**Background**

We build standard welding cells for small makers of steel furniture, cycle frames and vehicle brackets. We need a floor-mounted, six-axis, hollow-wrist robot arm for gas-shielded wire welding. It is to be supplied with its wire feeder and torch. We order about 400 a year. Our customers have no robot specialists, so upkeep must be simple.

**Goals**

- Carry 6 kg at the flange, its centre up to 100 mm ahead of the face and 40 mm off the axis.
- Reach 1450 mm from the turret axis to the wrist centre.
- Turn at least ±150° at the turret, ±140° in forearm roll, ±120° in wrist bend and ±180° in torch twist.
- Move at 200°/s or more on the three main axes, 380°/s in roll and bend, and 550°/s in twist.
- Repeat within ±0.1 mm at the wire tip.
- Weigh no more than 170 kg with feeder and torch.
- Hold every axis when power fails, and keep the position reference through power cuts and routine upkeep.
- Cost no more than €11,000 to make, without the cabinet.

**Constraints**

- Floor plate: four M16 bolts on a 335 mm square, and two 12 mm dowels at opposite corners of a 260 x 340 mm rectangle.
- Stocked torch mounts need a flange with a 44 mm bore, a 62 h7 spigot 6 mm long, eight M4 threads on a 56 mm circle and one 4 mm pin.
- The cabinet has six 200 V servo outputs, for 3350 W of motors in all. Its cables end in two size 10B plugs. Gas comes in a 6 mm hose.
- The torch is air-cooled, for 350 A and 1.2 mm wire. The feeder rides on the arm.
- Spatter, fume and grinding dust; two shifts.
- Safety to ISO 10218-1.
- The maker has machining, sheet-metal, welding and assembly shops, and buys from foundries, forges, moulders, extruders, gear cutters, platers and drive suppliers.

---

**What the arm has to hold**

The worst pose is the arm stretched level. I estimate 14 kg for the lower arm, 20 kg for the elbow housing with feeder, 9 kg for the forearm and 2 kg for the wrist, plus the 6 kg payload.

- Shoulder: (14 × 0.3 + 20 × 0.64 + 9 × 1.0 + 2 × 1.3 + 6 × 1.5) × 9.81 ≈ 370 N m.
- Elbow: (20 × 0.05 + 9 × 0.42 + 2 × 0.7 + 6 × 0.91) × 9.81 ≈ 115 N m.
- Bend and roll: 6 × 9.81 × 0.2, plus the wrist itself, ≈ 13 N m.
- Twist: 6 × 9.81 × 0.04 ≈ 2.4 N m.

**1. Put the wire line above the elbow**

The shoulder stands 150 mm ahead of the turret axis and 430 mm up. The lower arm is 592 mm long between its joints, and the wrist centre lies 690 mm ahead of the elbow and 160 mm above it. Without that 160 mm, the wire would have to cross the elbow's motor and reducer. With it, the feeder sits in line with the roll axis and the wire runs straight into the forearm.

**2. Carry the lower arm on one side**

A forked lower arm would have to pass outside the shoulder motor, whose cap ends 191 mm left of the mid-plane, and would need a second bearing at each joint. The reducers' own main bearings take the tilt instead. The lower arm bolts to the right of both joints, and its outer face is free for the harness.

**3. Choose a drive for each axis**

| Axis | Weight load, N m | Motor through gears at 80%, N m | Rated / peak, N m | Brake at the joint, N m |
|---|---|---|---|---|
| Turret | none | 3.18 × 164.4 → 418 | 400 / 1000 | 625 |
| Shoulder | 370 | 3.18 × 164.07 → 417 | 412 / 1029 | 623 |
| Elbow | 115 | 2.39 × 126 → 241 | 240 / 610 | 315 |
| Roll | 13 | 1.27 × 81.5 → 83 | 28 / 84 | 106 |
| Bend | 13 | 0.32 × 80.6 → 21 | 16 / 34 | 26 |
| Twist | 2.4 | 0.32 × 30.1 → 7.7 | 8 / 12 | 9.6 |

The three main axes use bought cycloidal reducers. The stretched arm has an inertia of about 50 kg m² about the turret axis, so 1000 N m brings it to 240°/s in 50 × 4.19 / 1000 ≈ 0.2 s.

A turret motor on the axis would block the cables. It stands beside the axis and drives a hollow reducer through a 19:96 gear pair, around a tube with a 49 mm bore. A stool 26 mm high lifts the motor, so that the pinion's teeth lie beyond its shaft and can be small.

**4. Keep the torch cable on the roll and twist axes**

The roll motor drives a strain wave reducer with a 50 mm bore by belt. The 22 mm torch cable stands in an acetal separator. The leads of the wrist motors wind around that, in a 7 mm gap inside a guard tube.

The same kind of reducer at the flange would be 132 mm across, and the fork is only 104 mm wide inside. So twist gets its ratio in steps: two belts (16:48 and 15:32), a mitre pair, and a 17:80 spur pair around the hollow flange. Both wrist motors lie crosswise in the forearm's root, above the cable. Bend has a strain wave reducer in the right prong.

**5. Take the play out of the last gear pair**

Play at the flange shows at the wire. The flange wheel is split, and six springs turn its halves against each other with 27 N each at 26.5 mm radius: 6 × 27 × 0.0265 ≈ 4.3 N m. That exceeds the 2.4 N m of the offset payload. The mitre pair ahead of it is lapped and set by shims, and keeps a little play.

**6. Give every cable a length to twist in**

The lines through the turret axis have 740 mm for its ±170°, or 230°/m. The wrist leads have 650 mm for the roll's ±155°, or 240°/m. The torch cable fares worst: roll and twist can add up to 360° over its 780 mm, or 460°/m. Whether it bears that is still to be asked of its maker. The shock sensor's lead is taped to it and twists as much, but its kind bears only 360°/m, so a tougher one must be chosen.

**7. Keep welding current out of the arm**

The feeder stands on an insulating foot, and the torch body in a phenolic bush. A 50 mm² braid carries the 350 A around the insulated shock sensor, which opens the stop chain in a collision.

**8. Spend iron low down and aluminium high up**

Base and turret are ductile iron: stiff, and close to the turret axis. Every link beyond the shoulder loads it, so those are aluminium. The lower arm is a box about 99 × 55 mm with 8 mm walls. At 1029 N m its weakest plain section sees about 25 MPa, against some 60 MPa in fatigue for sand-cast A356-T6. The edges of its openings see more, which must be worked out before the patterns are made.

Pressure die casting would give thinner walls, but steel dies for links of this size do not pay at 400 a year within the cost aim, and solid cores cannot be drawn from closed boxes. Sand casting needs only patterns and core boxes.

**Making the pieces**

- Base, turret, lower arm, elbow housing, forearm and its covers, and shoulder motor cap: sand cast, then milled at seats and joints. They have 1.5° draft, and 2 to 6 mm of stock on the main joint faces.
- Wrist housing, wrist cap, motor stool, torch bracket and torch clamp: milled from 6061.
- Hatches, cable guide, feeder shelf and motor plates: laser-cut, and bent where needed. The slots in the plates tension the belts.
- Hub covers, motor hood and junction cap: moulded, with draft and even walls.
- Pulleys, shafts, sleeves and tubes: turned. Pulley grooves are milled; gear teeth are hobbed in 16MnCr5.
- Bought: motors with brakes and encoders, reducers, bearings, belts, seals, mitre gears, feeder, shock sensor, torch cable and front-end wear parts.

**Assembly**

1. Bolt reducer 1 into the turret, lower it over the cable tube and screw it down from under the base's deck. Add the connector panel and motor 1.
2. Fit reducer 2, motor 2 and the lower arm.
3. Build the elbow on the bench and bolt it on. Slide in the roll cartridge, then fit motor 4 and its belt.
4. Bolt on the forearm. Build the wrist, winding up the split wheel and holding it with a 3 mm pin until it meshes, and set it in the fork.
5. Fit the wrist motors. Tension the long twist belt before the short one.
6. Pull in the cables, fill with grease, and close the forearm and the hatches. Fit feeder and torch, then the hub covers and the cable guide, and set the zeros by their marks.

For service, each wrist belt lies behind one cover with eight screws. Before a roll or wrist belt comes off, the forearm is set level and its three axes are driven to their marks, where the torch hangs down and its weight hardly turns them. A line is painted across each driven pulley and the still part beside it, and the new belt goes on with the marks and the line closed again. Two battery cells keep the encoders counting, and are changed one at a time through a hatch.

**Check against the brief**

- Payload: met on holding torque beyond the shoulder, with the masses estimated above; the tightest is the bend, with 16 against 13 N m. Not shown at the shoulder: 412 against 370 N m leaves a tenth for cables and errors in the masses. These must be added up from the model, and the links lightened if the sum passes 412 N m. The supplier must confirm reducer 1 for about 450 N m of static tilt.
- Reach: met, with 150 + 592 + √(690² + 160²) = 1450 mm. A lower arm of 590 mm would miss by 2 mm, and spare the shoulder less than 1 N m.
- Ranges: met, with ±170° turret, ±155° roll, ±135° bend and ±205° twist. Twist has no hard stop and relies on software.
- Speeds: met, with 240, 240, 230, 430, 430 and 630°/s. Roll is tightest, at 5840 of its motor's 6000 rpm.
- Repeatability: to be tested. The turret's gear pair is the likely limit: its 0.16 mm of play at 60 mm radius gives 0.16 / 60 / 32.54 × 1450 ≈ 0.12 mm at the wrist centre, of 0.2 mm allowed at the wire. It needs less play, and the supplier must state reducer 1's lost motion, which adds to it.
- Mass: estimated at 150 kg; to be tested on the scales.
- Holding without power: met on brake torque at all axes. Roll, bend and twist hold through their belts.
- Position reference: met through power cuts and changes of the cells; to be tested after a change of a wrist belt; missed when the roll belt is changed. A belt that goes on one tooth out would turn the bend by 360 / 29 / 50 = 0.25°. The teeth are 5 mm apart, so a painted line that closes within 5 / 2 = 2.5 mm finds the same tooth while the brake holds the motor; how closely the zero returns has to be tested. The roll belt also runs around the leads of motors 5 and 6; these must be unplugged to change it, and both encoders then lose their battery and their count, so that bend and twist are set again by their marks. Motors 5 and 6 need encoders that keep count without a battery, and the buyer must say which of these the cabinet's drives can read. The model that follows doesn't have them yet, and must not be released without them.
- Floor, flange, plugs, gas and 3350 W: met, with bolts on 335 × 335 mm and dowels on 260 × 340 mm; a 44 mm bore, a spigot 6 mm long drawn at 61.98 mm, eight M4 on 56 mm and a 4 mm pin; two 10B sockets; a union for 6 mm hose; and 2 × 1000 + 750 + 400 + 2 × 100 W.
- Torch cable life: to be tested.
- Torch: the bought parts are rated for 350 A and 1.2 mm wire; the heat in neck, holder and braid is to be tested.
- Spatter, fume, dust and two-shift wear: to be tested. The turret and twist gears have seals, but the covers over the belts have no gaskets, and must get them before release.
- ISO 10218-1: to be tested with the cabinet.
- Simple upkeep: to be tested on people without robot training, above all the change of the roll belt.
- Cost: not costed; the parts list must be priced against the €11,000. Sand castings, one motor type for turret and shoulder, one for bend and twist, and bought reducers serve it.

design.py (build123d, millimetres) builds the pieces and their assembly, and ends with product, the parts list, where each made piece names the folder of its shop programs. Its other words: bodies: what moves as one, the first standing still; joins: how the copies of a body hold; joints: a tree, each at 0 in the pose drawn; couples: gears, screws, belts and cables; cables: drawn only; order: each copy with the way it comes from, and how far; show: about six seconds of the product at work; stands: false if it is held, hung or bolted down; mounted: what a wall, door or bench holds; yearly: how many are made in a year; spec: the ratings, loads, sizes and flows of such a product; drives: what moves each axis; tools: tool points with their payload; tolerances: datums, sizes and fits that matter, by piece. Part 1 of 6:

FILE: design.py
"""Six-axis hollow-wrist arc welding robot: 1450 mm reach, 6 kg payload."""

import math
from bisect import bisect
from functools import cache
from itertools import accumulate

from build123d import *


# ---------------------------------------------------------------- axes and pose
SHOULDER_X, SHOULDER_Z = 150, 430
ARM_LENGTH, ELBOW_RISE, FOREARM_LENGTH, FLANGE_FACE = 592, 160, 690, 100
LEAN, ELBOW_ANGLE, ROLL, BEND, TWIST = -9, 21, -5, 85, 0
RANGES = {"turret": (-170, 170), "shoulder": (-90, 155), "elbow": (-175, 85), "roll": (-155, 155), "bend": (-135, 135), "twist": (-205, 205)}
POSE = {"turret": 0, "shoulder": LEAN, "elbow": ELBOW_ANGLE, "roll": ROLL, "bend": BEND, "twist": TWIST}

ARM = Pos(SHOULDER_X, 0, SHOULDER_Z) * Rot(0, LEAN, 0)  # z runs up the lower arm
ELBOW = ARM * Pos(0, 0, ARM_LENGTH) * Rot(0, ELBOW_ANGLE, 0)  # x runs along the forearm
FORE = ELBOW * Pos(0, 0, ELBOW_RISE) * Rot(ROLL, 0, 0)
WRIST = FORE * Pos(FOREARM_LENGTH, 0, 0) * Rot(0, 90 + BEND, 0)  # z runs out through the flange
TOOL = WRIST * Rot(0, 0, 180 + TWIST)  # x is the side to which the neck bends

UP, DOWN, AHEAD, BACK, LEFT, RIGHT = (0, 0, 1), (0, 0, -1), (1, 0, 0), (-1, 0, 0), (0, 1, 0), (0, -1, 0)

# ---------------------------------------------------------------- shop standards
DRAFT, STOCK, LEAD_IN, EDGE_BREAK = 1.5, 3, 0.5, 0.5
PITCH = {3: 0.5, 4: 0.7, 5: 0.8, 6: 1, 8: 1.25, 10: 1.5, 12: 1.75, 14: 1, 20: 1.5, 25: 1, 32: 1.5}
CLEARANCE = {3: 3.4, 4: 4.5, 5: 5.5, 6: 6.6, 8: 9, 10: 11, 16: 18}
HEAD = {3: 5.5, 4: 7, 5: 8.5, 6: 10, 8: 13, 10: 16}
COUNTERBORE = {3: 6.2, 4: 7.6, 5: 9.5, 6: 11.5, 8: 15, 10: 18}
SLIP = 0.04  # comes off a spigot that slides into its bore
PILOT_SLIP = 0.08  # the same, on the large pilots of reducers and roll sleeve
TIGHT = 0.02  # goes onto a shaft that is pressed
SEAT = 0.008  # the interference of a ball bearing's seat
MARK_LENGTH, MARK_WIDTH, MARK_DEEP = 14, 2, 2  # each axis is set to zero by a pair of marks that a blade lines up
SLOPE = math.tan(math.radians(DRAFT))


# ---------------------------------------------------------------- places
def place(point, way):
    """A place at the point, with its z along the way."""
    return Plane(origin=point, x_dir=LEFT if way[0] else AHEAD, z_dir=way).location


def polar(radius, angle):
    return radius * math.cos(math.radians(angle)), radius * math.sin(math.radians(angle))


def ring(centre, circle, count, start=0):
    """Places spaced evenly on a bolt circle."""
    return [centre * Pos(*polar(circle / 2, start + 360 * k / count)) for k in range(count)]


def corners_of(centre, length, width):
    return [centre * Pos(a * length / 2, b * width / 2) for a, b in ((1, 1), (-1, 1), (-1, -1), (1, -1))]


def on_side(points, y, way):
    """Places at side-view points (x, z) on a face that looks left or right."""
    return [place((x, y, z), way) for x, z in points]


def lifted(places, height):
    return [p * Pos(0, 0, height) for p in places]


def flipped(places):
    return [p * Rot(180, 0, 0) for p in places]


def within(frame, places):
    return [frame * p for p in places]


# ---------------------------------------------------------------- features, cut from the part being built
BELOW, ABOVE = (Align.CENTER, Align.CENTER, Align.MAX), (Align.CENTER, Align.CENTER, Align.MIN)


def drilled(places, d, depth):
    with Locations(*places):
        Cylinder(d / 2, depth, align=BELOW, mode=Mode.SUBTRACT)


def spot_faced(places, d, height=12):
    with Locations(*places):
        Cylinder(d / 2, height, align=ABOVE, mode=Mode.SUBTRACT)


def tapped(places, d, depth):
    """Blind threads, with the tap drill's hole running on below them."""
    drilled(places, d, depth)
    drilled(places, d - PITCH[d], depth + 2 * PITCH[d])


def counterbored(places, d, depth, sunk):
    drilled(places, CLEARANCE[d], depth)
    drilled(places, COUNTERBORE[d], sunk)


def bored(at, d, depth):
    """A seat with a lead-in at its mouth."""
    drilled([at], d, depth)
    with Locations(at):
        Cone(d / 2, d / 2 + LEAD_IN, LEAD_IN, align=BELOW, mode=Mode.SUBTRACT)


def countersunk(places, d, height=4):
    """Breaks the rims of holes and spot faces in a cast face, from the places up."""
    with Locations(*places):
        Cone(d / 2, d / 2 + height, height, align=ABOVE, mode=Mode.SUBTRACT)


def broken(corners, way):
    """Breaks the square edges that run from corner to corner on a face that looks along the way."""
    section = outline([polar(EDGE_BREAK, angle) for angle in range(0, 360, 90)])
    for start, end in zip(corners, corners[1:]):
        extrude(Plane(start, x_dir=way, z_dir=end - start) * section, (end - start).length, mode=Mode.SUBTRACT)


def rim_broken(at, d, sweep=360):
    """Breaks the rim of a round face, over a sweep that is centred on the place's y."""
    inner, outer = d / 2 - EDGE_BREAK, d / 2 + 2 * EDGE_BREAK
    section = Plane.XZ * outline([(inner, 0), (outer, inner - outer), (outer, 0)])
    add(at * Rot(0, 0, 90 - sweep / 2) * Solid.revolve(section, sweep, Axis.Z), mode=Mode.SUBTRACT)


def marked(*places):
    """Zero marks: grooves along the x of the places."""
    for at in places:
        with BuildSketch(Plane(at * Pos(0, 0, -MARK_DEEP))) as groove:
            SlotOverall(MARK_LENGTH, MARK_WIDTH)
        extrude(groove.sketch, MARK_DEEP + 1, mode=Mode.SUBTRACT)


def faced(at):
    """Takes off all that stands above the place."""
    with Locations(at):
        Box(1600, 1600, 40, align=ABOVE, mode=Mode.SUBTRACT)


# ---------------------------------------------------------------- outlines and bodies
def outline(corners, inset=0.0):
    """A face inside corners (x, y, radius), which run anticlockwise; inset moves every edge inward."""
    edges, ends = [], []
    for before, corner, after in zip(corners[-1:] + corners[:-1], corners, corners[1:] + corners[:1]):
        here = Vector(*corner[:2])
        come, go = (here - Vector(*before[:2])).normalized(), (Vector(*after[:2]) - here).normalized()
        turn = math.atan2(come.cross(go).Z, come.dot(go))
        inward = Vector(-come.Y - go.Y, come.X + go.X).normalized()
        here += inward * (inset / math.cos(turn / 2))
        if len(corner) < 3:
            ends.append((here, here))
            continue
        radius = max(corner[2] - math.copysign(1, turn) * inset, 1)
        run, bulge = radius * abs(math.tan(turn / 2)), math.copysign(radius / math.cos(turn / 2) - radius, turn)
        ends.append((here - come * run, here + go * run))
        edges.append((len(ends), Edge.make_three_point_arc(ends[-1][0], here + inward * bulge, ends[-1][1])))
    edges += [(k + 1.5, Edge.make_line(a[1], b[0])) for k, (a, b) in enumerate(zip(ends, ends[1:] + ends[:1]))]
    return Face(Wire([edge for _, edge in sorted(edges, key=lambda e: e[0])]))


def oblong(x0, y0, x1, y1, radius):
    return [(x0, y0, radius), (x1, y0, radius), (x1, y1, radius), (x0, y1, radius)]


def rounded_face(at, size, radius):
    return at * outline(oblong(-size[0] / 2, -size[1] / 2, size[0] / 2, size[1] / 2, radius))


def side_face(corners, y, inset=0.0):
    """The side-view outline (x, z) at y."""
    return Plane.XZ.offset(-y) * outline(corners, inset)


def side_prism(corners, *levels):
    """A body of the side-view outline through levels (y, inset)."""
    return Solid.make_loft([side_face(corners, y, inset).outer_wire() for y, inset in levels], ruled=True)


def drafted(corners, right, left, edge=0.0, inset=0.0):
    """A cast body of the side-view outline from y = right to y = left, parted at y = 0, with rounded edges."""
    levels = sorted({right, left} | ({0} if right < 0 < left else set()))
    solid = side_prism(corners, *((y, inset + abs(y) * SLOPE) for y in levels))
    rims = [e for y in (right, left) if y for e in solid.edges().filter_by_position(Axis.Y, y - 0.01, y + 0.01) if e.bounding_box().size.Y < 0.01]
    return solid.fillet(edge, rims) if edge else solid


def slab(way, low, high, reach=900):
    """All between two levels along x or z, its faces leaning in from y = 0 by the draft."""
    lean = min(200 * SLOPE, 0.45 * (high - low))
    points = [(low, 0), (low + lean, -200), (high - lean, -200), (high, 0), (high - lean, 200), (low + lean, 200)]
    plane = Plane.XY.offset(-reach) if way == AHEAD else Plane(origin=(reach, 0, 0), x_dir=UP, z_dir=BACK)
    return Solid.extrude(plane * outline(points), plane.z_dir * 2 * reach)


def turned(outside, bore=(), start=0.0, edge=0.4):
    """Half section for a revolve about z. Steps are (diameter, end) or, for a taper, (first diameter, last diameter, end); outer corners are broken by edge."""

    def run(steps):
        points, z = [], start
        for *d, end in steps:
            points += [(d[0] / 2, z), (d[-1] / 2, end)]
            z = end
        return points

    loop = run(outside) + run(bore or [(0, outside[-1][-1])])[::-1]
    loop = [Vector(*p) for p, q in zip(loop, loop[1:] + loop[:1]) if math.dist(p, q) > 1e-6]
    points = []
    for before, here, after in zip(loop[-1:] + loop[:-1], loop, loop[1:] + loop[:1]):
        come, go = here - before, after - here
        square = come.normalized().cross(go.normalized()).Z > 0.95 and here.X > 0
        size = min(edge, 0.45 * come.length, 0.45 * go.length)
        points += [here - come.normalized() * size, here + go.normalized() * size] if square and edge else [here]
    return Plane.XZ * Face(Wire.make_polygon(points))


def spun(outside, bore=(), start=0.0, at=Location(), edge=0.0):
    """A round body at a place."""
    return Solid.revolve(turned(outside, bore, start, edge), 360, Axis.Z).moved(at)


def flowing_section(x, y0, y1, z0, z1, n, mid, slope):
    """A rounded outline across x: y0 to y1 wide at the parting mid, z0 to z1 high."""
    y, half, edges = (y0 + y1) / 2, (y1 - y0) / 2, []
    for high, power in zip((z1 - mid, z0 - mid), n):
        lean = min(slope * abs(high), 0.6 * half)
        turns = [k * math.pi / 400 for k in range(401)]
        rise = [abs(math.sin(t)) ** (2 / power) if 0 < k < 400 else 0 for k, t in enumerate(turns)]
        fine = [Vector(x, y + (half - lean * r) * math.copysign(abs(math.cos(t)) ** (2 / power), math.cos(t)), mid + high * r) for t, r in zip(turns, rise)]
        run = [0, *accumulate((b - a).length for a, b in zip(fine, fine[1:]))]
        spots = [(bisect(run, s := run[-1] * k / 12) - 1, s) for k in range(1, 12)]
        points = [fine[0], *(fine[i] + (fine[i + 1] - fine[i]) * ((s - run[i]) / (run[i + 1] - run[i])) for i, s in spots), fine[-1]]
        ways = [Vector(0, -lean, way * high).normalized() * (run[-1] / 12) for way in (1, -1)]
        edges.append(Edge.make_spline(points, ways, parameters=list(range(13)), scale=False))
    return Wire(edges)


def barrel_end(row, depth, mid):
    """Rows that close an end as a barrel about z."""
    x, y0, y1, z0, z1, *n = row
    y, rows = (y0 + y1) / 2, []
    for f in (0.12, 0.2, 0.3, 0.4, 0.5, 0.6, 0.7, 0.8, 0.87, 0.93, 0.97, 0.99, 1):
        high = 1 - (1 - f) ** 4 * 1.3
        rows.append((x + depth * (1 - math.sqrt(1 - f * f)), y + (y0 - y) * f, y + (y1 - y) * f, mid + (z0 - mid) * high, mid + (z1 - mid) * high, *n))
    return rows


def evened(rows, count=40):
    """Rows at even steps, on curves that pass through the given ones and never overshoot them."""
    steps = [math.hypot(b[0] - a[0], max(abs(v - u) for u, v in zip(a[1:5], b[1:5]))) for a, b in zip(rows, rows[1:])]
    rates = [[(v - u) / h for u, v in zip(a, b)] for a, b, h in zip(rows, rows[1:], steps)]
    slopes = [rates[0], *([2 * p * q / (p + q) if p * q > 0 else 0 for p, q in zip(a, b)] for a, b in zip(rates, rates[1:])), rates[-1]]
    out = []
    for i in range(count):
        s, k = i * sum(steps) / (count - 1), 0
        while k < len(steps) - 1 and s > steps[k]:
            s, k = s - steps[k], k + 1
        t, h = s / steps[k], steps[k]
        out.append([(1 + 2 * t) * (1 - t) ** 2 * a + t * (1 - t) ** 2 * h * p + t * t * (3 - 2 * t) * b + t * t * (t - 1) * h * q
                    for a, b, p, q in zip(rows[k], rows[k + 1], slopes[k], slopes[k + 1])])
    return out


def flowing(rows, mid, at, wall=0.0):
    """A smooth link through rows (x, y0, y1, z0, z1, n above, n below) that ends in two barrels; with a wall, the room inside it."""
    rows = [(x, y0 + wall, y1 - wall, z0 + wall, z1 - wall, *n) for x, y0, y1, z0, z1, *n in rows]
    first, last = (rows[0][2] - rows[0][1]) / 2, (rows[-1][2] - rows[-1][1]) / 2
    rows = evened(barrel_end((rows[0][0] - first, *rows[0][1:]), first, mid) + rows[1:-1] + barrel_end((rows[-1][0] + last, *rows[-1][1:]), -last, mid)[::-1])
    near = [(rows[max(k - 1, 0)], rows[min(k + 1, len(rows) - 1)]) for k in range(len(rows))]
    steep = [min(math.hypot(1, max(abs(b[1] - a[1]), abs(b[2] - a[2])) / (b[0] - a[0])), 4) for a, b in near]
    return Solid.make_loft([at * flowing_section(*r[:5], r[5:], mid, SLOPE * s) for r, s in zip(rows, steep)])


def teardrop(radius, tip, tip_radius):
    """A face round a circle at the origin and a smaller one at the tip."""
    way, spread = math.degrees(math.atan2(tip[1], tip[0])), math.degrees(math.acos((radius - tip_radius) / math.hypot(*tip)))
    big, small = (lambda a: Vector(*polar(radius, way + a))), (lambda a: Vector(*tip) + Vector(*polar(tip_radius, way + a)))
    return Face(Wire([Edge.make_three_point_arc(big(spread), big(180), big(-spread)), Edge.make_line(big(-spread), small(-spread)),
                      Edge.make_three_point_arc(small(-spread), small(0), small(spread)), Edge.make_line(small(spread), big(spread))]))


def gear_face(module, teeth, backlash):
    """Involute teeth of 20 degrees, with a tooth on +x."""
    pitch, pressure = module * teeth / 2, math.radians(20)
    base, tip, root = pitch * math.cos(pressure), pitch + module, pitch - 1.25 * module
    involute = lambda r: math.tan(math.acos(min(base / r, 1))) - math.acos(min(base / r, 1))
    half = lambda r: math.degrees((math.pi * module / 2 - backlash) / (2 * pitch) + involute(pitch) - involute(r))
    low = max(base, root)
    radii, edges = [low + (tip - low) * k / 4 for k in range(5)], []
    for k in range(teeth):
        at = lambda r, side, k=k: Vector(*polar(r, 360 * k / teeth + side * half(r)))
        edges += [Edge.make_line(at(root, -1), at(low, -1))] if low > root else []
        edges += [Edge.make_spline([at(r, -1) for r in radii]), Edge.make_three_point_arc(at(tip, -1), at(tip, 0), at(tip, 1)),
                  Edge.make_spline([at(r, 1) for r in radii[::-1]])]
        edges += [Edge.make_line(at(low, 1), at(root, 1))] if low > root else []
        edges.append(Edge.make_three_point_arc(at(root, 1), at(root, 0, k + 0.5), at(root, -1, k + 1)))
    return Face(Wire(edges))


# ---------------------------------------------------------------- bought drives
# Servo motors: flange square, bolt circle, screw, pilot, shaft, its length, and the lengths of stator, brake and encoder.
MOTOR_750 = dict(square=80, circle=90, screw=6, screws=4, flange=10, pilot=70, shaft=19, reach=35, stator=66, brake=30, encoder=24, rotor=42)
MOTOR_1000 = dict(MOTOR_750, stator=90, brake=34, encoder=20)
MOTOR_400 = dict(square=60, circle=70, screw=4, screws=4, flange=8, pilot=50, shaft=14, reach=30, stator=62, brake=30, encoder=20, rotor=32)
MOTOR_100 = dict(square=40, circle=46, screw=4, screws=2, flange=5, pilot=30, shaft=8, reach=25, stator=46, brake=23, encoder=19, rotor=21)
POWER_PLUG, POWER_PLUG_AT = (22, 18, 24), (-7, 48, -26)  # the 1000 W motors take their power at a plug on the stator, which can be turned
KEY, KEYWAY, KEY_LENGTH, KEY_START = 6, 2.8, 20, 12  # DIN 6885 on the 19 shafts
FLAT = 0.7  # on the shafts of the small pulleys and mitre gears
# Reducers: z = 0 is the seat of the case's flange, and the output looks along +z.
# Each is ordered with one even circle of threads in its output, all but reducer 4 with a pin hole on it, and reducer 4 with a wide bore for the cables
REDUCER_1 = dict(flange=222, thick=24, pilot=190, sunk=14, body=192, high=46, circle=208, screw=8, screws=12, out=182, face=60, out_circle=150, out_screw=10,
                 out_screws=8, pin=8, bore=57, ratio=32.54)
REDUCER_2 = dict(flange=159, thick=20, pilot=134, sunk=20, body=134, high=28, circle=147, screw=6, screws=16, out=118, face=40, out_circle=88, out_screw=10,
                 out_screws=8, pin=8, bore=33, ratio=164.07)
REDUCER_3 = dict(flange=133, thick=18, pilot=112, sunk=18, body=112, high=26, circle=123, screw=5, screws=16, out=94, face=36, out_circle=66, out_screw=8,
                 out_screws=8, pin=8, bore=33, ratio=126)
REDUCER_4 = dict(flange=132, thick=22, pilot=110, sunk=6, body=104, high=36, circle=122, screw=5, screws=8, out=102, face=12, out_circle=91, out_screw=5,
                 out_screws=8, bore=50, shaft=58, tail=62, ratio=50)
REDUCER_5 = dict(flange=80, thick=4, pilot=67, sunk=19, body=60, high=6, circle=74, screw=3, screws=8, out=62, face=23, out_circle=52, out_screw=4,
                 out_screws=4, pin=4, bore=0, shaft=8, tail=19, ratio=50)
DOWEL_LENGTH = {3: 8, 4: 12, 5: 12, 8: 20}  # a dowel is pressed half way into one piece, and slides into the other
DIAMOND_LAND = 1.6  # on the dowels of axes 1 to 3, as in DIN 6321 C
SMALL_BEARING, CENTRE_BEARING, ROLL_BEARING, FORK_BEARING, FLANGE_BEARING = (8, 16, 5), (65, 85, 10), (80, 100, 10), (50, 65, 7), (60, 76, 8)
THRUST_BEARING, TAIL_BEARING, COUNTER_BEARING = (8, 19, 6), (5, 11, 5), (8, 22, 11)
TUBE_SEAL, FLANGE_SEAL, HUB_SEAL, CROSS_SEAL = (55, 70, 8), (65, 75, 6), (45, 52, 4), (10, 17, 3)
MOTOR_SEAL, MOTOR_GROOVE = (74, 2), (73, 79, 1.6)  # the O-ring under the flange of motors 1 to 3, and its groove
# A cast lug meets a polyurethane ring on a tough steel pin. A crash at full speed spends itself in bending the pin, which is then drawn out by its thread.
STOP_D, STOP_SUNK, STOP_HIGH, STOP_THREAD, BUFFER_D, TURRET_BUFFER_D = 20, 30, 20, (8, 16), 36, 26

# ---------------------------------------------------------------- base
FOOT_SIZE, FOOT_THICK, FOOT_HOLES, FOOT_DOWELS, FOOT_DOWEL_D = 375, 20, 335, (260, 340), 12  # four M16 and two H7 dowels
FOOT_RIDGE, FOOT_SEAT_D = FOOT_THICK + 6.5, 33  # the cast top falls from the parting by the draft, and is spot-faced for the bolts
LIFTING_THREAD, LIFTING_SPAN = 12, (330, 240)  # for four eyebolts ISO 3266, which are taken out once the robot stands
BASE_TOP, BASE_WALL, BASE_DECK, BASE_FACET = 192, 11, 28, 50
BASE_ROWS = [(10, 124, 139), (184, 119, 121)]  # height, to the front and the sides, to the rear
STOP_BLOCK = [(100, 110, 4), (121, 126, 6), (127, 145, 8), (150, 157, 5), (150, BASE_TOP + 12, 4), (100, BASE_TOP + 12, 4)]
REAR_BLOCK, STOP_BLOCK_HALF, REAR_BLOCK_HALF = oblong(-129, 156, -100, BASE_TOP + 12, 4), 38, 66
TURRET_BUFFER = Pos(134, 0, BASE_TOP)  # the turret's lug meets it 1 degree past each limit
TURRET_ZERO = Rot(0, 0, -13)
BASE_MARK = TURRET_ZERO * Pos(124, 0, BASE_TOP)
PANEL_X, PANEL_Z, PANEL_SIZE, PANEL_WINDOW, PANEL_THICK = -142, 98, (192, 130), (160, 98), 4
PANEL, PANEL_BOSS = place((PANEL_X, 0, PANEL_Z), BACK), (PANEL_SIZE[0] / 2 + 2, PANEL_SIZE[1] / 2 + 4)  # half the boss's width and height
PANEL_SCREWS = corners_of(PANEL, PANEL_SIZE[0] - 14, PANEL_SIZE[1] - 14)
SOCKET_CUT, SOCKET_SCREWS, SOCKET_WIDE, SOCKET_Y = (35, 60), (32, 83), 57, (-5, 60)  # Han 10B bulkhead housings, with room for their levers
BOARD_SIZE, BOARD_THICK, BOARD_HOLES, BOARD_PLUG_Y, BOARD_Y, STANDOFF = (44, 88), 1.6, (34, 78), 38, -55, 20
BATTERY_WAY, BATTERY_HATCH, BATTERY_SPAN = (36, 64), (42, 92), 80  # the cells face outward, and are changed through the panel
CELLS, CELL_PEGS = [(-9.5, 23), (9.5, 23)], [(6, 2.75), (-6, 49.25)]  # plus poles of two AA holders, and the pegs of one
BASE_UNION = place((0, 120, 74), LEFT)  # gas
GAS_THREAD, GAS_INNER, HOSE_D, HOSE_GRIP = (14, 9), (12, 22), 6, 12  # bulkhead fittings with a push-in collet on each side of the wall
BASE_EARTH = place((-50, 0, BASE_TOP - BASE_DECK), DOWN)
ANCHOR_R, ANCHOR_TIE = 46, (40, 13, 21)  # a tie over the tube holds the leads: its bore, and its heights over the seat
BASE_ANCHOR, BASE_TIE = place((-29, 34, BASE_TOP - BASE_DECK), DOWN), (-9, 74)  # a second holds them behind the sockets: back and down
CARRIER_SEAT = BASE_TOP - 5
# New grease enters over reducer 1 and drives the old down through its carrier, and out at a plug in the base's side.
DRAIN_R, DRAIN_D, DRAIN_SEAL, DRAIN_GROOVE = 55, 8.5, (12, 2), (16, 1.6)
DRAIN_MOUTH, BASE_DRAIN = Pos(0, DRAIN_R, CARRIER_SEAT), place((0, 117, 175), LEFT)
DRAIN_DOWN, DRAIN_ACROSS = CARRIER_SEAT - BASE_DRAIN.position.Z + 5, BASE_DRAIN.position.Y - DRAIN_R
TUBE_BORE, TUBE_FOOT, TUBE_SEAL_Z, TUBE_TOP = 49, (76, 4), 299, 322

# ---------------------------------------------------------------- turret
SKIRT_D, SKIRT_BORE, SKIRT_FOOT = 236, 223, 196
DECK_ROWS = [(246, 104), (259, 120), (304, 117), (322, 106)]  # height, to the flats
DECK_TOP, GEAR_ROOM_D, GEAR_ROOM_TOP = 315, 184, 288
TURRET_LUG, TURRET_GUSSET = oblong(-143, SKIRT_FOOT + 2, -105, 250, 4), oblong(-141, BASE_TOP + STOP_HIGH + 4, -100, 256, 4)
TURRET_MARK = TURRET_ZERO * place((SKIRT_D / 2 - 3, 0, SKIRT_FOOT), DOWN)
CHEEK = [(24, 262, 6), (110, 249, 10), (168, 267, 8), (237, 384, 12), (237, 517, 84), (63, 517, 86), (63, 405, 60), (24, 330, 20)]
CHEEK_THICK, MOTOR_2_SEAT, MOTOR_RECESS = 50, 40, 108
CAP_D, CAP_LENGTH, CAP_WALL, CAP_FLANGE, CAP_CIRCLE, CAP_RIBS = 111, 141, 3.5, (136, 5), 124, 12
TURRET_MODULE, TURRET_TEETH, TURRET_BACKLASH, MOTOR_1_ANGLE, MOTOR_1_SEAT, PINION_WAY = 1.25, (19, 96), 0.08, 135, 310, 40
STOOL_SIZE, STOOL_CORNER, STOOL_HIGH = (84, 84), 15, 26  # lifts motor 1, so that its pinion's teeth lie beyond its shaft
WHEEL_Z, WHEEL_THICK, WHEEL_CIRCLE, WHEEL_PILOT = 270, 14, 84, (70, 3.5)
SHOULDER_STOP_R, STOP_MARGIN = 102, 1.5  # a lug meets its buffers so many degrees past each limit
SHOULDER_LUG = dict(inner=95, outer=118, angle=107, spread=32, top=-6)  # its cast top passes over the cast cheek
UNIT_1 = place((0, 0, CARRIER_SEAT + REDUCER_1["face"]), DOWN)
UNIT_2 = place((SHOULDER_X, 0, SHOULDER_Z), RIGHT)
STOOL_FOOT = Rot(0, 0, MOTOR_1_ANGLE) * place((TURRET_MODULE * sum(TURRET_TEETH) / 2, 0, MOTOR_1_SEAT), DOWN)
MOTOR_1 = STOOL_FOOT * Pos(0, 0, -STOOL_HIGH)
MOTOR_2 = place((SHOULDER_X, MOTOR_2_SEAT, SHOULDER_Z), RIGHT) * Rot(0, 0, 90)
CAP = place((SHOULDER_X, CHEEK_THICK, SHOULDER_Z), LEFT)
SADDLE_SUNK, SADDLE_TURN = 4, -25  # it aims the harness rearward, which opens the loop when the lower arm lies back
SADDLE, SADDLE_HOLES, HARNESS_D = Pos(-42, -62, DECK_TOP - SADDLE_SUNK) * Rot(0, 0, SADDLE_TURN), 52, 28
SADDLE_SCREWS = [SADDLE * Pos(side * SADDLE_HOLES / 2, 0) for side in (-1, 1)]
TURRET_ANCHOR = Rot(0, 0, -60) * Pos(ANCHOR_R, 0, DECK_TOP - 2)
TURRET_PLUGS = [Pos(x, y, DECK_TOP - 2) for x, y in ((56, -54), (-78, -28))]  # grease inlet and a second plug
FILLER_R, FILLER_WAY = 50, 18  # the grease inlets of axes 2 and 3 lie beside their motors, with a way for the gun
SHOULDER_FILLER = place((SHOULDER_X, MOTOR_2_SEAT, SHOULDER_Z + FILLER_R), LEFT)
BONDING_SEAT = place((SHOULDER_X - 10, 0, SHOULDER_Z - 100), RIGHT)  # the turret's earth screw
CHEEK_PAD = rounded_face(place((203, -1, 351), RIGHT) * Rot(0, 0, 60), (20, 20), 4.5)
ZERO_TAB, TAB_SIZE = Pos(CHEEK[3][0], 0, SHOULDER_Z - 4) * Rot(0, 0, DRAFT) * place((0, 8, 0), AHEAD), (-32, 14, 13, 4)
TAB_PIN, TAB_PIN_D, TAB_PIN_HOLE = Pos(9, 0), 3, 6


def buffer_points(radius, lug, limits, sense):
    """Where the two buffers of a joint stand about its axis; sense is the way the lug runs as the joint's angle grows."""
    spare = STOP_MARGIN + lug["spread"] / 2 + math.degrees(math.asin(BUFFER_D / 2 / radius))
    return [polar(radius, lug["angle"] + sense * angle) for angle in (limits[0] - spare, limits[1] + spare)]


SHOULDER_BUFFERS = [UNIT_2 * Pos(*p) for p in buffer_points(SHOULDER_STOP_R, SHOULDER_LUG, RANGES["shoulder"], -1)]

# ---------------------------------------------------------------- lower arm
ARM_ROWS = [  # along the arm, rear, front, outer side, inner side, fullness inside and outside
    (0, -85, 85, -121, -37, 6, 4), (55, -80, 77, -121, -39, 5.5, 4), (100, -74, 63, -121, -45, 5, 4), (170, -68, 44, -121, -57, 4.5, 4),
    (235, -66, 36, -121, -64, 4.5, 4), (350, -65, 34, -121, -66, 4.5, 4), (440, -64, 33, -121, -66, 4.5, 4), (505, -63, 46, -121, -67, 5, 4),
    (552, -66, 63, -121, -68, 5.5, 4), (ARM_LENGTH, -69, 69, -121, -68, 6, 4)]
ARM_PARTING, ARM_WALL, FLOOR_STOCK, DRAIN_BOSS = -88, 8, 2, 26
SHOULDER_HUB = dict(z=0, d=163, face=-30, recess=-45, floor=-58, pad=116, drop=(65, (-13, 122), 13))
ELBOW_HUB = dict(z=ARM_LENGTH, d=131, face=-62, recess=-75, floor=-84, pad=86, drop=(45, (-8, -88), 7))
COVER_FACE, COVER_WALL, COVER_GAP, COVER_DISH = -115, 2.5, 1.2, 9
COVER_SCREW, COVER_FEET = (-33, 0), [(20, 22), (20, -22)]
ELBOW_CAP_D, ELBOW_STOP_R = 52, 86
HUB_PLATE, HUB_PLATE_SPAN, HUB_PLATE_SEAT = (28, 10), 20, place((67.5, -86, ARM_LENGTH), AHEAD)
HUB_FLAT = oblong(HUB_PLATE_SEAT.position.X, ARM_LENGTH - 26, HUB_PLATE_SEAT.position.X + 22, ARM_LENGTH + 26, 10.5), -101
HUB_PLATE_HOLES = ring(Location(), HUB_PLATE_SPAN, 2)
GUIDE_X, GUIDE_Z, GUIDE_FOOT, GUIDE_DEPTH, GUIDE_THICK = (-50, -5), (120, 520), -123, 33, 1.5
GUIDE_EYELET, GUIDE_EYELET_D = place((GUIDE_X[1], GUIDE_FOOT - 9, 320), AHEAD), 5
GUIDE_POSTS, RESTING_PADS = [(-42, z) for z in (152, 320, 488)], [(-15, z) for z in (210, 460)]  # the casting lies on both while its hubs are machined
ARM_BONDING = (-42, 236)  # the lower arm's earth screw, under the guide
CLIP_THICK, CLIP_EYE, HARNESS_EYE, WELD_CABLE_D = 1.5, (24, 10), (19.8, 15.5), 16  # the clips' eyes, from their screws
POST_LENGTH, EDGE_STRIP = GUIDE_DEPTH - GUIDE_THICK - CLIP_THICK, (0.8, 6, 2)  # the strip's wall, its grip and its nose
CORE_WINDOW = oblong(-30, 340, -10, 390, 8)  # holds the core, under the guide
ELBOW_LUG, ELBOW_ZERO = dict(inner=73, outer=94, angle=-97.5, spread=38, top=-39), 37.5
ARM_MARKS = [place((SHOULDER_HUB["d"] / 2 - 4, SHOULDER_HUB["face"], ZERO_TAB.position.Z - SHOULDER_Z), LEFT),
             place((0, ELBOW_HUB["face"], ARM_LENGTH), LEFT) * Rot(0, 0, -ELBOW_ZERO) * Pos(ELBOW_HUB["d"] / 2 - 4, 0)]

# ---------------------------------------------------------------- elbow housing
NECK = [(-71, -71, 68), (84, -69, 30), (124, -8, 20), (150, 8, 10), (150, 95, 10), (-71, 95, 50)]
NECK_SIDES, MOTOR_3_SEAT, ELBOW_WALL = (-34, 24), 6, 7
NECK_ROOM = [(74, -34, 8), (94, -34, 8), (130, 10, 8), (160, 26, 6), (160, 80, 6), (74, 80, 8)]
BOX_RIGHT = [(124, -10, 12), (186, 22, 20), (223, 25, 10), (223, 70, 8), (244, 80, 9), (244, 158, 9), (98, 158, 9), (98, 64, 30)]
BOX_LEFT = [(124, -10, 12), (184, 22, 20), (244, 69, 9), (244, 158, 9), (98, 158, 9), (98, 64, 30)]
BOX_SIDES = (-62, 56)
CHIN_ROOM = [(182, 31), (214, 33, 6), (214, 70), (182, 70)]  # cores out the step on the right of the chin
BARREL_D, BARREL_X, BARREL_ROOM, CABLE_PORT = 160, (95, 243), 138, 84
BARREL_RIM = 250  # degrees of its front edge that stand clear of the chin
SLEEVE_D, SLEEVE_X, SLEEVE_FLANGE, SLEEVE_CIRCLE = 134, (170, 250), 158, 146
ROLL_TEETH, ROLL_CENTRES, MOTOR_4_ANGLE, MOTOR_4_SEAT, LOBE_D, ROLL_BELT_X = (27, 44), 65, -25, 99, 94, 109
ROLL_PLATE, ROLL_SLOTS, ROLL_SEAT_D, ROLL_PORT = (60, 86), 74, 50, 49
SIDE_PLATE, SIDE_PLATE_AT, SIDE_WINDOW = (58, 42), (209, -70, 101), (34, 20)
CHIN_PLATE, CHIN_WINDOW, CHIN_ANGLE, PLATE_THICK = (60, 44), (30, 22), 38, 1.5
BELLY_PLATE, BELLY_WINDOW, BELLY_ANGLE = (52, 96), (32, 72), 27.5
UNIT_3 = place((0, NECK_SIDES[0], 0), RIGHT)
MOTOR_3 = place((0, MOTOR_3_SEAT, 0), RIGHT) * Rot(0, 0, 90)
ELBOW_FILLER = place((0, MOTOR_3_SEAT, FILLER_R), LEFT)
ROLL_AXIS = place((0, 0, ELBOW_RISE), AHEAD)
UNIT_4 = ROLL_AXIS * Pos(0, 0, SLEEVE_X[0])
ROLL_SEAT = ROLL_AXIS * Rot(0, 0, MOTOR_4_ANGLE) * Pos(ROLL_CENTRES, 0, MOTOR_4_SEAT)
ROLL_PLATE_SCREWS = flipped([ROLL_SEAT * Pos(0, side * ROLL_SLOTS / 2) for side in (-1, 1)])
ROLL_SEAT_SPOTS = flipped([ROLL_SEAT * Pos(x, y) for x in (-9, 9) for y in (-23, 0, 23)])
PORT_COVER_D, PORT_COVER_CUT, PORT_CIRCLE = 104, 34, 94  # the roll belt is changed through the port behind it
PORT_SEAT = ROLL_AXIS * Rot(0, 0, MOTOR_4_ANGLE) * Pos(0, 0, MOTOR_4_SEAT) * Rot(180, 0, 0)
PORT_SCREWS, PORT_SPOTS = ring(PORT_SEAT, PORT_CIRCLE, 3, 60), ring(PORT_SEAT, 66, 9, 20)
SIDE_SEAT = place(SIDE_PLATE_AT, RIGHT)
CHIN_SEAT = Pos(212, 28, 46) * Rot(0, 180 - CHIN_ANGLE, 0)
BELLY_SEAT = Pos(154, -3, 8.5) * Rot(0, 180 - BELLY_ANGLE, 0)
HARNESS_GLAND = place((158, BOX_SIDES[0] + 1, 54), RIGHT)
MOTOR_GLAND = place((HARNESS_GLAND.position.X, BOX_SIDES[1] - 2, HARNESS_GLAND.position.Z), LEFT)
GAS_UNION = place((106, NECK_SIDES[0], -4), RIGHT)
ELBOW_BUFFERS = [UNIT_3 * Pos(*p) for p in buffer_points(ELBOW_STOP_R, ELBOW_LUG, RANGES["elbow"], 1)]
ELBOW_POINTER, POINTER = UNIT_3 * Pos(*polar(72, ELBOW_ZERO)), (4, 35, 9)  # a pin that points at the lower arm's mark: across, long, sunk
HOOD_FLATS, HOOD_LENGTH, HOOD_CIRCLE, HOOD_FLANGE, HOOD_WALL = 110, 110, 126, 3, 2.8
HOOD = place((0, NECK_SIDES[1], 0), LEFT)
SHELF_SCREWS = on_side([(x, 77) for x in (-24, 14, 52)], NECK_SIDES[1], LEFT)
SHELF_X, SHELF_Z, SHELF_THICK, SHELF_EDGE, SHELF_DROP = (-156, 64), 99, 3, -26, 66
FEEDER_FEET = [place((x, -8, SHELF_Z), DOWN) for x in (-140, -88, -14)]
FEED_ROLLS, FEED_ROLL_D, FEED_MOTOR = (-112, -50), 30, (-66, 146)
FEED_PIVOTS, FEED_PIVOT_Z, FEED_KNOBS = (-89, -73), 188, (-143, 0)
FEED_INLET, FEED_OUTLET, FEED_FOOT, WIRE_D = (-166, -231), (16, 76), 14, 1.2
FEED_STUD, STUD_LENGTH, STUD_WASHER = place((-140, 29, 156), LEFT), 16, (10.5, 23, 2.5)  # M10, for the welding cable
SHELF_CLIP = place((FEED_STUD.position.X + CLIP_EYE[0], NECK_SIDES[1] + SHELF_THICK, 78), LEFT) * Rot(0, 0, 180)  # takes the cable's pull
FEED_BARRIER = oblong(-26, 108, 16, 166, 3), 15, 3  # a wall of the foot, between the live frame and motor 4: outline, y, thickness
SEPARATOR_D, SEPARATOR_BORE, SEPARATOR_END, OUTLET_THREAD = 30, 24, 266, (25, 18)  # keeps the wrist's leads off the torch cable
LEAD_POST = place((228, BOX_SIDES[1] - 2, 84), LEFT) * Rot(0, 0, 180)  # its clip holds the wrist's leads ahead of their slack loop

# ---------------------------------------------------------------- forearm
FOREARM = [(281, -51, 10), (509, -29, 200), (664, -46, 80), (737, -46, 33), (737, 45, 33), (392, 74, 200), (326, 74, 25), (270, 49, 10)]
FOREARM_RIM, FOREARM_WALL, ROOT_X, ROOT_D, ROOT_INSIDE, ROOT_CIRCLE, ROOT_BORE = 66, 5.5, 252, 152, 270, 66, 48
FORK_INSIDE = [(465, 37), (600, 52)]  # along the forearm, half the gap
FLOOR_END, ROOF_END, PRONG_WALL = 436, 466, 5
FOREARM_SCREWS = [(279, 43), (410, 65), (556, 53), (722, 31), (722, -31), (556, -28), (410, -31), (291, -42)]
COVER_BAND, COVER_CROWN, COVER_ROOM = 10, 3.5, 6.2
BELT_WAY_DEEP, BELT_WAY_MARGIN = 7, 2  # milled into each cover with its rim, so that belt and pulleys run clear of the cast floor
CROWN = [(312, 0, 8), (438, -10, 60), (512, -4, 150), (614, -15, 100), (668, -36, 40), (729, -36, 30), (729, 36, 30), (340, 65, 14), (304, 44, 8)]
BEND_MOTOR, TWIST_MOTOR, MOTOR_WINDOW, PLATE_SEAT = (351, 39), (417, 39), 44, 41
MOTOR_PLATE, MOTOR_SLOTS, MOTOR_PLATE_THICK = (74, 40), (60, 28), 5
BEND_TEETH, TWIST_TEETH, BELT_Y, BELT_PITCH, BELT_WIDTH = (18, 29), (15, 32), 62, 5, 9  # HTD 5M
# Motor 6 drives a counter pulley by a short belt, and that drives the twist belt. The counter plate is slid first, and then the motor's.
COUNTER, COUNTER_TEETH, COUNTER_BELT_Y, COUNTER_LIP = (349, 5), (16, 48), 50.5, 1.5
COUNTER_PLATE, COUNTER_SLOTS, COUNTER_THICK, COUNTER_WASHER = (104, 20), 92, 4, (4.3, 12, 1)
GROOVE_DEEP, GROOVE_ROOT, GROOVE_FLANK, GROOVE_TIP = 2.16, 1.56, 7, 0.48  # the HTD 5M groove: depth, radius, angle of a flank, radius at the tip
BELT_BACK, PULLEY_FACE, PULLEY_LIP = 1.6, 10, 1.2
BEND_SEAT, BEND_BOSS, BEND_CORE, FORK_SEAT = -54, 46, 58, 60
BELT_PAD = oblong(FOREARM_LENGTH - 54, -32, FOREARM_LENGTH + 10, 38, 9)  # milled down, so that the twist belt runs 2 clear of the left prong
BEND_STOP_D, BEND_STOP_LENGTH, BEND_PAD = 10, 40, (18, 25)  # the wrist's flanks meet one padded pin 2.5 degrees past each limit
BEND_STOP = place((FOREARM_LENGTH - 75.5, -44.5, 0), LEFT)
ROLL_SHAFT_BORE, ROOT_PIN_D, GRIP_SLOT, GRIP_RISE = 52, 5, (24, 6.4), 18.5  # the grip holds the wrist's leads side by side over the torch cable
GUARD_D, GUARD_BORE, GUARD_START, GUARD_COLLAR = 48, 44, 88, (54, 2)  # the forearm traps the collar in the roll shaft
GUARD_BUSH = 54, 4, 7.5  # rounds the mouth over which the leads slide: outside, nose, grip
JUNCTION, JUNCTION_AT, JUNCTION_SPAN, JUNCTION_FLOOR = (44, 40, 22), (304, 0, -48), 26, 3
UNIT_5 = place((FOREARM_LENGTH, BEND_SEAT, 0), LEFT)
ROOT, GRIP_SEAT = place((ROOT_X, 0, 0), BACK), place((ROOT_INSIDE, 0, ROOT_CIRCLE / 2), AHEAD)
ROOT_PIN = place((ROOT_X + 4, 0, -ROOT_CIRCLE / 2), AHEAD)
ROOT_MARK, PRONG_MARK = ROOT * Pos(3 - ROOT_D / 2, 0), place((FOREARM_LENGTH, -55, FOREARM[3][1]), DOWN) * Rot(0, 0, 90)
BEND_PLATE = place((BEND_MOTOR[0], -PLATE_SEAT, BEND_MOTOR[1]), RIGHT)
TWIST_PLATE = place((TWIST_MOTOR[0], PLATE_SEAT, TWIST_MOTOR[1]), LEFT)
COUNTER_SEAT = place((COUNTER[0], PLATE_SEAT, COUNTER[1]), LEFT)
COUNTER_SCREWS = ring(COUNTER_SEAT, COUNTER_SLOTS, 2)
JUNCTION_SEAT = place(JUNCTION_AT, DOWN)
JUNCTION_SCREWS = [JUNCTION_SEAT * Pos(0, side * JUNCTION_SPAN / 2) for side in (-1, 1)]

# ---------------------------------------------------------------- wrist
WRIST_HALF, WRIST_SIDES, WRIST_CORNER, WRIST_FACE, EAR_FACES, EAR_ROOT, WRIST_CAP = 42, (-42, 50), 11, 74, (-23, 18), 44, 14
TWIST_MODULE, TWIST_GEARS, TWIST_BACKLASH, GEAR_Z = 0.8, (17, 80), 0.04, (56, 68)
TRANSFER_Y = TWIST_MODULE * sum(TWIST_GEARS) / 2
# The flange's wheel is split. Its halves are wound up by one tooth against six springs, 4.3 N m, and pinch the pinion's teeth, so that no play is left.
GEAR_SPLIT, GEAR_HUB, GEAR_BORE, HUB_END, SNAP_RING = 60, HUB_SEAL[0] - SLIP, 41.2, 46, (43.8, 48.4, 1.5)
SPRING_WIRE, SPRING_D, SPRING_COILS, SPRING_FREE, SPRING_FITTED, SPRING_POCKET = 0.7, 4, 5, 12, 10, (5.5, 2.1)
SPRING_R = 26.5
SPRINGS = [Rot(0, 0, angle) * Pos(SPRING_R, 0, GEAR_SPLIT) for angle in range(30, 360, 60)]
SCISSOR_TURN = math.degrees(TWIST_BACKLASH / (TWIST_MODULE * TWIST_GEARS[1] / 2))
# A pin spanner winds the scissor gear up until its hole meets the wheel's. A 3 mm pin, put in through the tool flange, holds it so
# while the teeth enter the pinion's; the pin is then drawn, and its hole is plugged.
WIND_UP, WIND_PIN_D, WIND_ANGLE = math.degrees((SPRING_FREE - SPRING_FITTED) / SPRING_R), 3, 60
MITRE_MODULE, MITRE_TEETH, MITRE_BACKLASH, MITRE_BORE = 1.25, 20, 0.02, 7  # a lapped pair, set by its shims
MITRE_TOE, MITRE_BACK, MITRE_SHIM, MITRE_ROOM = 10, 16.2, 1, 29
TRANSFER_BEARINGS = MITRE_BACK + MITRE_SHIM, 46  # the upper one takes the thrust
CROSS_BEARINGS = EAR_FACES[1] + 2, TRANSFER_Y + MITRE_BACK + MITRE_SHIM  # one on each side of the mitre gear
GEAR_FLOOR = TRANSFER_BEARINGS[1] + THRUST_BEARING[2] + 0.1
KEEPERS, KEEPER_THICK = [Pos(side * 8.7, 30.1, GEAR_FLOOR) for side in (-1, 1)], 1  # two washers hold the upper bearing down
RAM_HOLE = place((0, TRANSFER_Y, 0.5 - WRIST_HALF), DOWN)  # a mitre gear is pressed on through it, and then it is the grease inlet
WRIST_PLUG, WRIST_PLUG_D = place((-WRIST_HALF, 0, 61), BACK), 6  # the grease outlet
GREASE_WAY_D, GREASE_WAY_ENDS = 5, (Vector(15.5, 27.5, GEAR_FLOOR), Vector(10, 28.5, MITRE_BACK))  # from the gear room to the mitre gears
WRIST_MARK = place((0, WRIST_SIDES[0], 54), RIGHT) * Rot(0, 0, 90)  # it meets the prong's mark with the bend at 90 degrees
TRUNNION_Y, TRUNNION_CIRCLE = (48.5, 61, 65.9), 38  # foot, shoulder, nose
FLANGE_BORE, FLANGE_SPIGOT, FLANGE_CIRCLE, FLANGE_PIN, GEAR_CIRCLE = 44, (62, 6), 56, 4, 52  # hollow-wrist torch flange: eight M4, one 4 H7 pin
# The wheel's nose carries an O-ring into the tool flange, inside all holes, and keeps the grease out of the hollow wrist.
NOSE_D, NOSE_END, NOSE_SEAL, NOSE_GROOVE = 46, GEAR_Z[1] + 7, (44, 1.5), (GEAR_Z[1] + 3.5, GEAR_Z[1] + 5.5)
LINER_COLLAR = NOSE_D, NOSE_END + 0.1, NOSE_END + 2.5  # trapped between flange gear and tool flange
CAP_MARK = Rot(0, 0, 90) * Pos(WRIST_SIDES[1] - 3, 0, WRIST_FACE + WRIST_CAP)
FLANGE_MARK = Rot(0, 0, -90) * Pos((FLANGE_SPIGOT[0] + MARK_LENGTH) / 2 + 0.2, 0, FLANGE_FACE - FLANGE_SPIGOT[1])
CAP_SCREWS = [place((x, y, WRIST_FACE), UP) for x in (-32, 32) for y in (-32, 38)]
TRUNNION = place((0, 0, 0), LEFT)
TRUNNION_SCREWS = [TRUNNION * Pos(*polar(TRUNNION_CIRCLE / 2, a), TRUNNION_Y[0]) for a in (0, 60, 120, 180)]
EAR_SCREWS = ring(place((0, EAR_FACES[0], 0), LEFT), REDUCER_5["out_circle"], 4, 45)

# ---------------------------------------------------------------- torch
ADAPTOR_D, ADAPTOR_FACE, ADAPTOR_BORE, ADAPTOR_SPIGOT, BRACKET_RING, BRACKET_CIRCLE = 72, 112, 36, 42, 10, 60
BAR_X, BAR_WIDTH, CLAMP_Z, CLAMP_BACK, CLAMP_GAP, CLAMP_BORE = (22, 35), 46, (181, 213), -20, 1, 28
CLAMP_SCREWS = [place((CLAMP_BACK, y, z), BACK) for y in (-17.5, 17.5) for z in (CLAMP_Z[0] + 7, CLAMP_Z[1] - 7)]
BRACKET_HOLE, BRACKET_HOLE_SIZE = place((17, BAR_WIDTH / 2, 200), LEFT), (3, 5)
BRACKET_SCREWS = [Pos(*polar(BRACKET_CIRCLE / 2, a), ADAPTOR_FACE) for a in (90, 180, 270)]
BODY_D, COLLAR_D, COLLAR_Z, SENSOR_RING, SENSOR_END, GAS_WAY = 20, 36, (217, 233), 267, 302, 6
BUSH_COLLAR, BUSH_TOP, BUSH_WAIST = 32, CLAMP_Z[0] - 4, CLAMP_Z[0] - 0.2  # a collar at each end keeps the live brass off clamp and bracket
BODY_TOP, SENSOR_THREAD, SENSOR_BUSH = BUSH_TOP - 0.5, (14, 11), (30, 6, 20, 16)  # the sensor's insulating bush: flange, its height, spigot, length
TORCH_CABLE_D, CABLE_NUT_Z, TORCH_THREAD, TIP_THREAD = 22, 159, (12, 13), (6, 8)
HOLDER, HOLDER_Z = (-12, -11, 21, 11), (SENSOR_END, 328)

NECK_D, NECK_WALL, NECK_START, NECK_RUNS, NECK_RADIUS, NECK_ANGLE, NECK_THREAD, JACKET_D = 12, 3, 311, (45, 62), 45, 40, 10, 16
NECK_THREADED = NECK_THREAD + 3  # the thread runs out under the jacket
NECK_END = Pos(NECK_RADIUS, 0, NECK_START + NECK_RUNS[0]) * Rot(0, NECK_ANGLE, 0) * Pos(-NECK_RADIUS, 0, NECK_RUNS[1] - NECK_THREAD)
# The neck goes in one way only, by a pin in a keyway; an O-ring keeps the gas in, and the slit holder clamps it all round for the current.
NECK_KEY, NECK_PIN, KEY_DEEP = place((-NECK_D / 2, 0, HOLDER_Z[1] - 3), BACK), (3, 5), 5.5
NECK_SEAL, NECK_GROOVE, NECK_SEAL_Z = (NECK_D, 1.5), (14.4, 2), NECK_START + 2.5
SLIT, SLIT_Z, HOLDER_SCREW_X = 2, 316.5, 13
DIFFUSER_Z, NOZZLE_D, NOZZLE_Z, TIP_END = (18, 47, 59), 19, (36, 82), 81  # the diffuser's collar, thread and nose; the nozzle's seat and mouth
INSULATOR_END, INSULATOR_THREADS, FINE_PITCH, RUN_OUT = 52, (12, 16), 1, 3.5  # on the diffuser, and in the nozzle
TERMINAL, LUG_PALM, LUG_REACH, BRAID_D, TERMINAL_WASHER = (8, 9), (16, 4), 28, 11, (8.4, 13, 0.8)  # thread and depth; the braid is 50 mm2
BODY_TERMINAL = place((0, COLLAR_D / 2 - 1.5, sum(COLLAR_Z) / 2), LEFT)
HOLDER_TERMINAL = place((HOLDER_SCREW_X, HOLDER[3], HOLDER_Z[0] + 7.5), LEFT)
HOLDER_CLAMP = place((HOLDER_SCREW_X, HOLDER[1], (SLIT_Z + SLIT + HOLDER_Z[1]) / 2), RIGHT)


# ================================================================ castings
def base_plan(z, half, rear, inset=0.0, cored=False):
    """The base's section: square at the rear, its front corners cut off; outside, front and rear are creased for the draft."""
    crease = half * SLOPE  # flat walls would not leave the sand
    left = [(half - crease / 2, half - BASE_FACET, 12), (half - BASE_FACET, half, 12), (crease - rear, half, 18)]
    right = [(x, -y, r) for x, y, r in left[::-1]]
    corners = left + right if cored else [(half + crease / 4, 0), *left, (-rear, 0), *right]
    return (Plane.XY.offset(z) * outline(corners, inset)).outer_wire()


def foot_plan(z):
    half, lean = FOOT_SIZE / 2, FOOT_SIZE / 2 * SLOPE
    return Plane.XY.offset(z) * outline([(half + lean, 0), (half, half, 22), (-half, half, 22), (-half - lean, 0), (-half, -half, 22), (half, -half, 22)])


@cache
def base_skin():
    (shoulder, *high), (wide_boss, high_boss) = BASE_ROWS[1], PANEL_BOSS
    with BuildPart() as skin:
        extrude(foot_plan(-STOCK), 60)
        add(slab(UP, -20, FOOT_RIDGE), mode=Mode.INTERSECT)
        add(Solid.make_loft([base_plan(*BASE_ROWS[0]), base_plan(shoulder, *high), base_plan(BASE_TOP + 8, *high, 7)], ruled=True))
        add(drafted(STOP_BLOCK, -STOP_BLOCK_HALF, STOP_BLOCK_HALF, 3))
        add(drafted(REAR_BLOCK, -REAR_BLOCK_HALF, REAR_BLOCK_HALF, 3))
        add(drafted(oblong(PANEL_X - 5, PANEL_Z - high_boss, -112, PANEL_Z + high_boss, 5), -wide_boss, wide_boss, 2))
        add(slab(UP, -50, BASE_TOP + 5.5), mode=Mode.INTERSECT)
    return skin.part


@cache
def base_room():
    """The cored inside, open below, to the connector panel and to the cable tube."""
    with BuildPart() as room:
        roof, low, high = BASE_TOP - BASE_DECK - 2, BASE_ROWS[0][1:], BASE_ROWS[1][1:]
        rows = [(-30, *low, BASE_WALL - 2), (roof - 6, *high, BASE_WALL - 1), (roof, *high, BASE_WALL + 5)]
        add(Solid.make_loft([base_plan(*row, cored=True) for row in rows], ruled=True))
        extrude(rounded_face(PANEL * Pos(0, 0, 30), PANEL_WINDOW, 8), -80)
        add(spun([(TUBE_BORE + 1, BASE_TOP + 30)], start=BASE_TOP - 50))
    return room.part


def case_holes(unit, at):
    return ring(at, unit["circle"], unit["screws"], 180 / unit["screws"])


def output_holes(unit, at):
    return ring(at, unit["out_circle"], unit["out_screws"], 180 / unit["out_screws"])


def output_pin(unit, at):
    return at * Pos(unit["out_circle"] / 2, 0)


def motor_holes(motor, at):
    return ring(at, motor["circle"], motor["screws"], 45)


CARRIER_SCREWS = output_holes(REDUCER_1, place((0, 0, BASE_TOP - BASE_DECK), DOWN))
FOOT_BOLTS = corners_of(Pos(0, 0, FOOT_THICK), FOOT_HOLES, FOOT_HOLES)
LIFTING_HOLES = corners_of(Pos(0, 0, FOOT_THICK), *LIFTING_SPAN)
BASE_PIN = output_pin(REDUCER_1, Pos(0, 0, CARRIER_SEAT))
FOOT_DOWEL_HOLES = corners_of(place((0, 0, 0), DOWN), *FOOT_DOWELS)[1::2]
PANEL_PAD = rounded_face(PANEL, (PANEL_SIZE[0] + 34, PANEL_SIZE[1] + 10), 11)
FOOT_RIMS, DOWEL_RIMS = ([Pos(at.position.X, at.position.Y, FOOT_RIDGE - abs(at.position.Y) * SLOPE - 2 * EDGE_BREAK) for at in holes]
                         for holes in (FOOT_BOLTS + LIFTING_HOLES, FOOT_DOWEL_HOLES))
PANEL_RIM = [Vector(PANEL_X, side * PANEL_BOSS[0], PANEL_Z + up * (PANEL_BOSS[1] - abs(side) * PANEL_BOSS[0] * SLOPE))
             for side, up in ((-1, -1), (-1, 1), (0, 1), (1, 1), (1, -1))]  # the foot shields the lower edge
STOP_ROOT, STOP_NOSE = BASE_ROWS[1][1] + STOCK, STOP_BLOCK[4][0]
STOP_RIM = [Vector(x - abs(side) * STOP_BLOCK_HALF * SLOPE, side * STOP_BLOCK_HALF, BASE_TOP)
            for x, side in ((STOP_ROOT, 1), (STOP_NOSE, 1), (STOP_NOSE, 0), (STOP_NOSE, -1), (STOP_ROOT, -1))]
REAR_RIM = [Vector(REAR_BLOCK[0][0] + abs(side) * REAR_BLOCK_HALF * SLOPE, side * REAR_BLOCK_HALF, BASE_TOP) for side in (-1, 0, 1)]
